Laboratories and equipment builders who work in ultra-high vacuum need to join a pump to a chamber, or two pipes that are not quite in line. They need a CF flanged flexible bellows tube: a short metal tube with a standard CF63 flange at each end. It must take up misalignment and thermal growth and pass little pump vibration. The bolt holes of the two ports may stand at any angle to each other, and the tube must not be twisted to suit. One fitter installs it, with ordinary spanners.

The line is pumped down, baked, vented with dry nitrogen and opened again for years. Nothing on the vacuum side may give off gas or trap it. This is a premium product: a leak costs the user far more than the tube.

The maker is a precision turning and welding shop for vacuum fittings. It works in lots of fifty, and its lathes take no form tools.

| Item | Target or limit |
|---|---|
| Yearly volume | 600 |
| Ports | CF63, ISO 3669: outside 114 mm, 17.5 mm thick, eight 8.4 mm holes on 92.2 mm, recess wall 82.5 mm, knife tip on 77.2 mm and 0.65 mm under the face |
| Gasket | copper, 82.35 x 63.7 x 2 mm |
| Clamping load per joint | 85 kN from eight M8 bolts |
| Free length, face to face | 280 mm at most |
| Mass | 2.5 kg at most |
| Clear bore, tube straight | 45 mm at least |
| Axial movement | 12 mm shorter to 4 mm longer, 5,000 times |
| Swing or offset, each way | 8 degrees or 3 mm, 50,000 times |
| Bend when laid in | 150 mm centreline radius, 5 times |
| Pull on pipe supports, evacuated | 400 N at most |
| Pressure | 1e-9 mbar inside, 1 bar outside |
| Helium leak | 1e-9 mbar l/s at most |
| Temperature | -196 to 250 °C |

# The design

## What the vacuum and the pipework ask

The bake rules out rubber and grease on the vacuum side. The whole envelope is therefore metal, closed by welds made from inside so that no gap opens into the vacuum. I use 316L throughout: it stays ductile at -196 °C, and its low carbon suits welding.

Besides the repeated movement there are three loads. Each joint is clamped with 85 kN. The air presses on the flexible wall with 1 bar from outside. The vacuum also pulls the ends together, and the pipe supports carry that pull.

## Formed folds or welded discs

A bellows can be a stack of thin discs welded at their inner and outer edges, or a thin tube formed into folds. Discs give more stroke per length, but 31 folds would need about 62 circular seams, each a possible leak. The stroke asked for is small, so I choose formed folds. Only four circular seams then close the tube: two at the bellows and two at the flanges.

The bellows is 59 mm outside and 50 mm inside, with 31 folds at 5 mm pitch, so it is 155 mm long. Closing by 12 mm moves each fold 12 / 31 = 0.39 mm. Twenty folds would move 0.6 mm each, and fatigue life falls steeply with that movement. Thirty-seven folds would make the tube 284 mm long, over the limit.

The wall is one ply of 0.15 mm. I estimate the axial stiffness at 15 to 21 N/mm, still to be tested. The vacuum pull acts on the mean diameter of 54.5 mm: π/4 × 54.5² × 0.101 = 236 N. Stretching by 4 mm adds up to 84 N, so the supports see 320 N. Stiffness rises with the cube of thickness. A 0.2 mm ply would be 2.4 times as stiff and could bring the pull to about 435 N, over the limit.

The thin ply still carries the air. With the fold's side treated as a flat strip, the stress is 0.101 × (4.5 / 0.15)² / 2 = 45 MPa.

## Holes that never line up

With two fixed flanges, the fitter would have to twist the bellows by up to half a hole pitch, 22.5 degrees. One end must turn. Making both ends turn adds one more piece and gains nothing, so one flange is fixed.

The turning end is split in two. A welded insert carries the knife edge, and a loose bolt ring carries the holes and the recess wall. The ring's inner shoulder presses on the insert's back, so the clamping force runs from bolt to ring, insert and gasket. The ring lies wholly in air and needs no seal.

The shoulder lies 9.5 mm behind the face and is 8 mm thick. If the insert bears evenly on its land, the load acts 4.8 mm in from the shoulder's root. The bending stress is 6 × (85,000 / (π × 82.5)) × 4.8 / 8² = about 148 MPa, against a yield of about 200 MPa cold. A 6 mm shoulder would reach about 260 MPa and yield.

## A ring that hangs low and must not jam

The insert is 82.3 mm across in a bore of 82.5 mm, so the ring still turns if welding draws the insert slightly oval. Slid back, the ring hangs on the 63.5 mm tube by its 67 mm opening, 1.75 mm low. A cone on the insert's back, 2 mm deep and 3.5 mm long, lifts it as it comes forward.

The cone also shortens the straight land to 4.4 mm. Its diagonal is 82.42 mm, which passes the bore at any tilt. Without the cone the land would be 7.9 mm long with a diagonal of 82.68 mm, and it could wedge.

## Rigid tube between flange and folds

Welding the bellows straight to the flanges would be shorter. The loose ring would then rest on 0.15 mm folds whenever it was slid back. A rigid cuff gives the ring a place to rest: between the insert's back and the end of its full diameter there is about 36 mm of tube for a 17.5 mm ring. Its opening also passes the folds, though, so the cuff still needs a stop to keep the ring there. It also puts 32 mm between the flange's back and the bellows, for bolt heads and a spanner.

Turning the fixed flange and its cuff as one piece would cut away about 1.9 kg of bar around the cuff. I make the cuff from drawn tube, 2 1/2 x 3/16 inch, and use the same piece at both ends.

## Seams that can be reached and seen

Each cuff has a 60.45 mm spigot in a 60.5 mm pilot bore, squared by a shoulder. The spigot ends flush with a step 5 mm behind the sealing face. The TIG torch reaches that seam through the 64 mm mouth, and that seam lies about 9 mm from the knife tip, whose distortion must be measured.

At the other end, the bellows' straight collar sits in a socket 1.2 mm deep. Its turned-in rim lies flat on the socket floor, so the laser has no gap to bridge. The rim is 57 mm inside and the cuff's bore is 57.3 mm. The rim's edge therefore stands 0.15 mm proud and can be seen all round from inside.

## Making 600 a year

Forging dies would not pay at this volume, and castings are too porous for this vacuum. The fixed flange, bolt ring and insert are turned from hollow bar. Knife edge, recess wall and face are cut in one chucking where they share a piece. On the ring, the shoulder is cut with the face, since it sets the depth of the knife edge.

With no form tool, the fixed flange's sealing flank cannot be cut right into the corner at the wall. It runs out in a relief 0.9 mm wide. The insert has no wall, so it needs none. The fixed flange and the ring are each drilled with eight bolt holes and milled with two leak-test grooves.

The bellows is hydroformed from seam-welded thin tube in split ring dies, which also size the collars. This asks for round crests, even pitch and a modest fold height; 59 / 50 = 1.18 is gentle.

Only bar, tube and thin stock are bought, unless the bellows is formed outside. Gaskets and bolts belong to the installation.

## The ring goes on before the last weld

All pieces are cleaned first, because a closed seam cannot be washed out. The bellows is welded to both cuffs, then the first cuff to the fixed flange. The bolt ring slides over the second cuff with its recess outward, and is held back while the insert is welded on. It cannot go on later, since neither welded end passes its opening. The tube is then helium tested, cleaned again and capped.

## Check against the brief

- **Ports and gasket:** met. Both ends carry the CF63 sizes, and the ring turns fully with 0.2 to 0.31 mm of play.
- **Clamping load:** not shown. The ring's shoulder holds cold, at about 148 MPa, but the web between each bolt hole and the ring's bore is only 0.65 mm thick, runs higher and must be worked out. At 250 °C yield falls to about 130 MPa, which the shoulder exceeds. The stress is nearer 82 MPa if the load stays under the knife edge, but that is not sure. The shoulder must grow to 9 mm, for about 117 MPa, and the insert become 1 mm thinner to suit, before repeated bakes are tested.
- **Length:** met, 254 mm of 280 mm.
- **Mass:** met, about 2.2 kg of 2.5 kg. A 2 mm steel guard sleeve over the folds would add about 0.5 kg and break the limit. A 0.5 mm one, at about 0.12 kg, would not, but any rigid sleeve close over the folds would stop the tube bending, so they are bare.
- **Clear bore:** met, 50 mm against 45 mm.
- **Axial movement, swing and offset:** rated at 15 mm shorter to 5 mm longer, and 10 degrees or 4 mm each way. Life is to be tested.
- **Laying in:** at 150 mm radius the inner crests close by 5 × 29.5 / 150 = 0.98 mm per pitch, within a gap of about 5 / 2 - 0.15 = 2.35 mm. The five bends are to be tested.
- **Pull on supports:** 320 N by estimate; stiffness to be tested.
- **Vibration:** not known. The folds are soft, but what passes at the pump's speed has to be worked out.
- **Pressure:** the folds carry 1 bar at about 45 MPa, against a hot yield of 130 MPa. The vacuum level is to be tested.
- **Leak:** to be tested; each seam is checked to 1e-10 mbar l/s.
- **Temperature:** the material suits the range; the bolt ring and insert must change as above.
- **Volume:** open; the hours for twelve lots of fifty, and who hydroforms the bellows, are to be settled. The tube is not costed.

The thin ply has its price. Held level by one flange, the tube may take a slight set, so it is carried by both, and a lone fitter must prop the free end while bolting. Movement beyond about 8 mm or 16 degrees also leaves a set. Nothing in the tube stops it stretching, and if the supports give way the vacuum closes it by 11 to 16 mm. Travel stops must be added, or the buyer asked for them in the pipework. A dented bellows means a new tube.

design.py (build123d, millimetres) builds the pieces and their assembly, and ends with product, the parts list, where each made piece names the folder of its shop programs. Its other words: bodies: what moves as one, the first standing still; joins: how the copies of a body hold; joints: a tree, each at 0 in the pose drawn; holds_by: the pair that keeps a setting, or hand, or load; flexible: thin and springy; springs: their two ends; order: each copy with the way it comes from, and how far; show: about six seconds of the product at work; stands: false if it is held, hung or bolted down; mounted: what a wall, door or bench holds; slack: loose by nature, but captive; flexes: a piece that bends as the hinge; part_of: the larger machine; yearly: how many are made in a year; spec: the ratings, loads, sizes and flows of such a product; turn: leaves its place by turning; tolerances: datums, sizes and fits that matter, by piece.

FILE: design.py
"""CF63 flexible bellows tube, with one fixed and one rotatable flange."""
from math import degrees, radians, tan

from build123d import *


LENGTH = 254  # face to face
EDGE, HOLE_EDGE, WALL_EDGE = 0.3, 0.2, 0.1  # broken edges
CORNER_R = 0.2  # turned inside corners

# CF63 face to ISO 3669: it takes a CF63 copper gasket and eight M8 bolts
FLANGE_D, FLANGE_T = 114, 17.5
BOLTS, BOLT_CIRCLE, BOLT_HOLE = 8, 92.2, 8.4
BOLT_START = 180 / BOLTS  # the leak-test grooves lie midway between two holes
RECESS_D, FLOOR_DEPTH = 82.5, 2
KNIFE_D, KNIFE_DEPTH = 77.2, 0.65
KNIFE_FLANK, KNIFE_BACK = 20, 20  # degrees: outer flank off the face, inner flank off the axis
RELIEF_W = 0.9  # the fixed flange's flank runs out in a tool relief at the wall, as deep as the standard's root
LEAK_W, LEAK_DEPTH = 1.6, 1
LEAK_END = RECESS_D / 2 - 0.1  # the grooves break through the recess wall and stop short of the knife edge
MARK_R, MARK_DEPTH = 1, 0.4  # the groove round the fixed flange's rim

# Rotatable flange
RING_OPENING = 67
SEAT_DEPTH = 9.5  # from the ring's face to its shoulder, which carries the gasket's 85 kN
INSERT_D = RECESS_D - 0.2  # turns in the ring even if the weld draws it oval
LEAD, LEAD_L = 2, 3.5  # this cone lifts the hanging ring, and leaves a land too short to wedge in it

# Cuff, bored from 2 1/2 inch tube. Its spigot ends flush with the step in the flange's mouth, and the bead lies on that seam
CUFF_D, BORE = 63.5, 57.3  # the bellows' rim stands proud of this bore all round, in sight of the welding beam
MOUTH_D, MOUTH_DEPTH = 64, 5
PILOT_D, PILOT_L = 60.5, SEAT_DEPTH - MOUTH_DEPTH  # centres the cuff, whose shoulder squares it
SPIGOT_D = PILOT_D - 0.05
CLEAR_D = CUFF_D + 0.5  # in the fixed flange's back: passes tube that is 0.25 oversize
SHOULDER_R, END_R = 1, 1  # the cuff's rounded edges: toward the bellows, and in the mouth

# Bellows, hydroformed. Each end is a straight collar with a turned-in rim, and sits in a socket in the cuff's lip
BELLOWS_D, FOLDS, PITCH = 59, 31, 5
BELLOWS_BORE, PLY = 50, 0.15
COLLAR_L, RIM_D = 1.2, 57
LIP_D, LIP_L = 60.5, 3.7
SOCKET_D = BELLOWS_D + 0.05
BELLOWS_L = FOLDS * PITCH
END_L = (LENGTH - BELLOWS_L) / 2
CUFF_L = END_L + COLLAR_L - MOUTH_DEPTH

# Ratings, each taken alone. In service: the whole stroke 10,000 times; a swing of WORK_BEND, or 4 sideways, each way 100,000 times.
# BEND_R is a static radius, for laying the tube in at its free length: it leaves a set, and is bent 10 times at most.
SQUEEZE, STRETCH, WORK_BEND, BEND_R = 15, 5, 10, 120
BEND = round(degrees(BELLOWS_L / BEND_R))

AXIS_Z = FLANGE_D / 2


def on_flank(d):
    """(r, z) on the knife edge's outer flank. The flange face is z = 0."""
    return d / 2, -KNIFE_DEPTH - (d - KNIFE_D) / 2 * tan(radians(KNIFE_FLANK))


def knife_edge(outer_d):
    """(r, z) from the foot of the outer flank, over the tip, to the floor."""
    foot = (FLOOR_DEPTH - KNIFE_DEPTH) * tan(radians(KNIFE_BACK))
    return [on_flank(outer_d), on_flank(KNIFE_D), (KNIFE_D / 2 - foot, -FLOOR_DEPTH)]


# (r, z) from the recess floor through mouth, weld step and pilot to the face that the cuff's shoulder meets
WELD_BORE = [(MOUTH_D / 2, -FLOOR_DEPTH), (MOUTH_D / 2, -MOUTH_DEPTH), (PILOT_D / 2, -MOUTH_DEPTH), (PILOT_D / 2, -SEAT_DEPTH)]


def corners(sketch, *places):
    return [sketch.vertices().sort_by_distance(place)[0] for place in places]


def bolt_face(disc):
    """Adds the bolt holes and the two leak-test grooves to a turned disc."""
    with BuildPart() as flange:
        add(disc)
        with PolarLocations(BOLT_CIRCLE / 2, BOLTS, BOLT_START):
            CounterSinkHole(BOLT_HOLE / 2, BOLT_HOLE / 2 + HOLE_EDGE, counter_sink_angle=90)
        with Locations(Location((0, 0, -FLANGE_T), (180, 0, 0))), PolarLocations(BOLT_CIRCLE / 2, BOLTS, BOLT_START):
            CounterSinkHole(BOLT_HOLE / 2, BOLT_HOLE / 2 + HOLE_EDGE, counter_sink_angle=90)
        with BuildSketch(), PolarLocations(LEAK_END, 2, 90):
            Rectangle(FLANGE_D / 2 - LEAK_END, LEAK_W, align=(Align.MIN, Align.CENTER))
        extrude(amount=-LEAK_DEPTH, mode=Mode.SUBTRACT)
    return flange.part


def make_fixed_flange():
    rim = [(FLANGE_D / 2, -FLANGE_T), (FLANGE_D / 2, 0)]
    brim, floor, back = (RECESS_D / 2, 0), (CLEAR_D / 2, -SEAT_DEPTH), (CLEAR_D / 2, -FLANGE_T)
    mouth, step, _, pilot = WELD_BORE
    wall_r, root_z = on_flank(RECESS_D)
    relief = [(wall_r, root_z), (wall_r - RELIEF_W, root_z)]
    with BuildPart() as disc:
        with BuildSketch(Plane.XZ) as section:
            Polygon(*rim, brim, *relief, *knife_edge(RECESS_D - 2 * RELIEF_W), *WELD_BORE, floor, back, align=None)
            chamfer(corners(section, *rim, mouth, pilot, back), EDGE)
            chamfer(corners(section, brim), WALL_EDGE)
            fillet(corners(section, step, floor), CORNER_R)
            with Locations((FLANGE_D / 2 + MARK_R - MARK_DEPTH, -FLANGE_T / 2)):
                Circle(MARK_R, mode=Mode.SUBTRACT)
        revolve(axis=Axis.Z)
    return bolt_face(disc.part)


def make_bolt_ring():
    rim = [(FLANGE_D / 2, -FLANGE_T), (FLANGE_D / 2, 0)]
    brim, seat = (RECESS_D / 2, 0), (RECESS_D / 2, -SEAT_DEPTH)
    opening = [(RING_OPENING / 2, -SEAT_DEPTH), (RING_OPENING / 2, -FLANGE_T)]
    with BuildPart() as disc:
        with BuildSketch(Plane.XZ) as section:
            Polygon(*rim, brim, seat, *opening, align=None)
            chamfer(corners(section, *rim, *opening), EDGE)
            chamfer(corners(section, brim), WALL_EDGE)
            fillet(corners(section, seat), CORNER_R)
        revolve(axis=Axis.Z)
    return bolt_face(disc.part)


def make_insert():
    lead = [(INSERT_D / 2 - LEAD, -SEAT_DEPTH), (INSERT_D / 2, LEAD_L - SEAT_DEPTH)]
    mouth, step, _, pilot = WELD_BORE
    with BuildPart() as insert:
        with BuildSketch(Plane.XZ) as section:
            Polygon(*lead, *knife_edge(INSERT_D), *WELD_BORE, align=None)
            chamfer(corners(section, mouth, pilot), EDGE)
            fillet(corners(section, step), CORNER_R)
        revolve(axis=Axis.Z)
    return insert.part


def make_cuff():
    end, root, seat = (BORE / 2, 0), (SPIGOT_D / 2, PILOT_L), (CUFF_D / 2, PILOT_L)
    shoulder, foot = (CUFF_D / 2, CUFF_L - LIP_L), (LIP_D / 2, CUFF_L - LIP_L)
    lip = [(LIP_D / 2, CUFF_L), (SOCKET_D / 2, CUFF_L)]
    floor = [(SOCKET_D / 2, CUFF_L - COLLAR_L), (BORE / 2, CUFF_L - COLLAR_L)]
    with BuildPart() as cuff:
        with BuildSketch(Plane.XZ) as section:
            Polygon(end, (SPIGOT_D / 2, 0), root, seat, shoulder, foot, *lip, *floor, align=None)
            chamfer(corners(section, seat), EDGE)
            chamfer(corners(section, *lip), HOLE_EDGE)
            fillet(corners(section, shoulder), SHOULDER_R)
            fillet(corners(section, end), END_R)
            fillet(corners(section, root, foot), CORNER_R)
        revolve(axis=Axis.Z)
    return cuff.part


def make_bellows():  # collars and rims as formed; between them the envelope in which the dies form FOLDS convolutions of PLY
    with BuildPart() as bellows:
        Cylinder(BELLOWS_D / 2, BELLOWS_L, align=(Align.CENTER, Align.CENTER, Align.MIN))
        Hole(BELLOWS_BORE / 2)
        with Locations((0, 0, 0), (0, 0, BELLOWS_L)):
            Cylinder(RIM_D / 2, 2 * COLLAR_L, mode=Mode.SUBTRACT)
        with Locations((0, 0, (COLLAR_L + PLY) / 2), (0, 0, BELLOWS_L - (COLLAR_L + PLY) / 2)):
            Cylinder(BELLOWS_D / 2 - PLY, COLLAR_L - PLY, mode=Mode.SUBTRACT)
    return bellows.part


def on_axis(x, way):
    """At x on the tube's axis, with the piece's z toward +x (way 1) or -x (way -1)."""
    return Location((x, 0, AXIS_Z), (0, 90 * way, 0))


if __name__ == "__main__":
    cuff = make_cuff()
    assembly = Compound(children=[
        on_axis(0, -1) * make_fixed_flange(),  # Fixed flange-1
        on_axis(MOUTH_DEPTH, 1) * cuff,  # Cuff-1
        on_axis(END_L, 1) * make_bellows(),  # Bellows-1
        on_axis(LENGTH - MOUTH_DEPTH, -1) * cuff,  # Cuff-2
        on_axis(LENGTH, 1) * make_insert(),  # Insert-1
        on_axis(LENGTH, 1) * make_bolt_ring(),  # Bolt ring-1
    ])

MATERIAL = "stainless steel 316L"
STEEL = {"material": MATERIAL, "finish": "stainless steel"}
WELDMENT = ["Fixed flange-1", "Cuff-1", "Bellows-1", "Cuff-2", "Insert-1"]
FACE_AT, WALL_AT = [BOLT_CIRCLE / 2, 0, 0], [RECESS_D / 2, 0, -KNIFE_DEPTH]
INSERT_AT, SPIGOT_AT = [INSERT_D / 2, 0, -SEAT_DEPTH / 2], [SPIGOT_D / 2, 0, PILOT_L / 2]
SEAT_AT = [(RING_OPENING + KNIFE_D) / 4, 0, -SEAT_DEPTH]
FLANK_R, FLANK_Z = on_flank(KNIFE_D + 1)
SEAL = {"at": [FLANK_R, 0, FLANK_Z], "place": 0.025, "ra": 0.8}  # the sealing flank, alike at both ends; its tip lies on KNIFE_D +-0.1
PILOT = {"at": [PILOT_D / 2, 0, -MOUTH_DEPTH - PILOT_L / 2], "size": "H8"}

product = {
    "name": "CF63 flexible bellows tube for ultra-high vacuum",
    "yearly": 600,
    "pieces": {
        "Fixed flange": {"folder": "fixed_flange", **STEEL},
        "Cuff": {"folder": "cuff", **STEEL},
        "Bellows": {"folder": "bellows", **STEEL, "flexible": True},
        "Insert": {"folder": "insert", **STEEL},
        "Bolt ring": {"folder": "bolt_ring", **STEEL},
    },
    "bodies": {"fixed end": ["Fixed flange-1", "Cuff-1", "Bellows-1"], "free end": ["Cuff-2", "Insert-1"], "ring": ["Bolt ring-1"]},
    # All four seams lie on the vacuum side and take no filler; each is helium tested to 1e-10 mbar l/s before the last cleaning
    "joins": [
        ["Bellows-1", "Cuff-1", "weld"],  # both by laser through the cuff, with the rim pressed flat on the socket's floor
        ["Bellows-1", "Cuff-2", "weld"],
        ["Cuff-1", "Fixed flange-1", "weld"],  # both by TIG, on the step in the mouth
        ["Cuff-2", "Insert-1", "weld"],
    ],
    "joints": [
        # The bellows has no pivot, guide or stops: the pipework moves it and ends its travel
        # It bends as an arc of its free length in any plane, and takes a sideways offset as an S
        {"name": "flex", "type": "turn-slide", "on": "fixed end", "moves": "free end", "at": [LENGTH / 2, 0, AXIS_Z], "axis": [1, 0, 0], "about": [0, 0, 1],
         "range": {"slide": [-SQUEEZE, STRETCH], "turn": [-BEND, BEND]}, "flexes": "Bellows-1", "holds_by": "load"},
        # Unbolted, the ring turns on the insert or hangs on the tube, captive between the welded ends; the port's bolts clamp it
        {"name": "ring", "type": "turn-slide", "on": "free end", "moves": "ring", "at": [LENGTH, 0, AXIS_Z], "axis": [1, 0, 0],
         "range": [2 * FLANGE_T - LENGTH, 0], "slack": True},
    ],
    # It springs back from about 8 mm or 16 degrees; further travel leaves a set
    "springs": [{"copy": "Bellows-1", "from": ["fixed end", [END_L, 0, AXIS_Z]], "to": ["free end", [LENGTH - END_L, 0, AXIS_Z]]}],
    "order": [
        {"put": ["Cuff-1"]},
        {"put": ["Bellows-1"], "from": [1, 0, 0], "travel": 10},
        {"put": ["Cuff-2"], "from": [1, 0, 0], "travel": 10},
        {"put": ["Fixed flange-1"], "from": [-1, 0, 0], "travel": 20},
        {"put": ["Bolt ring-1"], "from": [1, 0, 0], "travel": 20},
        {"put": ["Insert-1"], "from": [1, 0, 0], "travel": 20},  # the ring is held back on the cuff while this is welded
    ],
    "show": [
        {"move": {"ring.turn": 90}, "seconds": 1},
        {"move": {"flex.slide": -SQUEEZE}, "seconds": 0.8},
        {"move": {"flex.slide": 0}, "seconds": 0.7},
        {"move": {"flex.turn": WORK_BEND}, "seconds": 0.6},
        {"move": {"flex.turn": -WORK_BEND}, "seconds": 0.9},
        {"move": {"flex.turn": BEND / 2}, "seconds": 2},
    ],
    "stands": False,
    "mounted": ["Fixed flange-1"],  # in service the ring is bolted to a second port too
    "part_of": "vacuum line",
    "spec": {
        "mates": [["Fixed flange-1", "CF63 flange", [0, 0, AXIS_Z], [-1, 0, 0]], ["Bolt ring-1", "CF63 flange", [LENGTH, 0, AXIS_Z], [1, 0, 0]]],
        "vacuum": WELDMENT, "wetted": WELDMENT, "meets": ["dry nitrogen"], "mbar": 1e-10, "bake_c": 300, "range_c": [-196, 300],
        "size": [LENGTH, FLANGE_D, FLANGE_D], "grams": 2180, "celsius": [-196, 300],
        # The 1 bar acts from outside, and the pipe supports take its 236 N; no overpressure is rated
        "loads": [{"in": "Bellows-1", "bar": 1}, {"on": "Insert-1", "newtons": 236, "way": [-1, 0, 0]}],
        "flows": [{"of": "vacuum", "bar": -1, "in": [MOUTH_DEPTH, 0, AXIS_Z], "out": [LENGTH - MOUTH_DEPTH, 0, AXIS_Z], "bore": BELLOWS_BORE - 1}],
    },
    "tolerances": {
        "Fixed flange": {"general": "ISO 2768-mK", "datums": [FACE_AT, WALL_AT], "features": [{"at": WALL_AT, "size": [0, 0.1]}, SEAL, PILOT]},
        "Bolt ring": {"general": "ISO 2768-mK", "datums": [FACE_AT, WALL_AT], "features": [
            {"at": WALL_AT, "size": "H8", "ra": 0.8}, {"at": SEAT_AT, "place": 0.025}]},
        "Insert": {"general": "ISO 2768-mK", "datums": [SEAT_AT, INSERT_AT], "features": [{"at": INSERT_AT, "size": "h8"}, SEAL, PILOT]},
        "Cuff": {"general": "ISO 2768-mK", "datums": [[(SPIGOT_D + CUFF_D) / 4, 0, PILOT_L], SPIGOT_AT], "features": [
            {"at": SPIGOT_AT, "size": "h8"}, {"at": [SOCKET_D / 2, 0, CUFF_L - COLLAR_L / 2], "size": "H8"},
            {"at": [BORE / 2, 0, CUFF_L - LIP_L], "size": "H9"}]},
        "Bellows": {"general": "ISO 2768-mK", "features": [  # the collars are sized in the dies, and the rims trimmed true to them
            {"at": [d / 2, 0, z], "size": [-0.15, 0]} for d, l in ((BELLOWS_D, COLLAR_L), (RIM_D, PLY)) for z in (l / 2, BELLOWS_L - l / 2)]},
    },
}
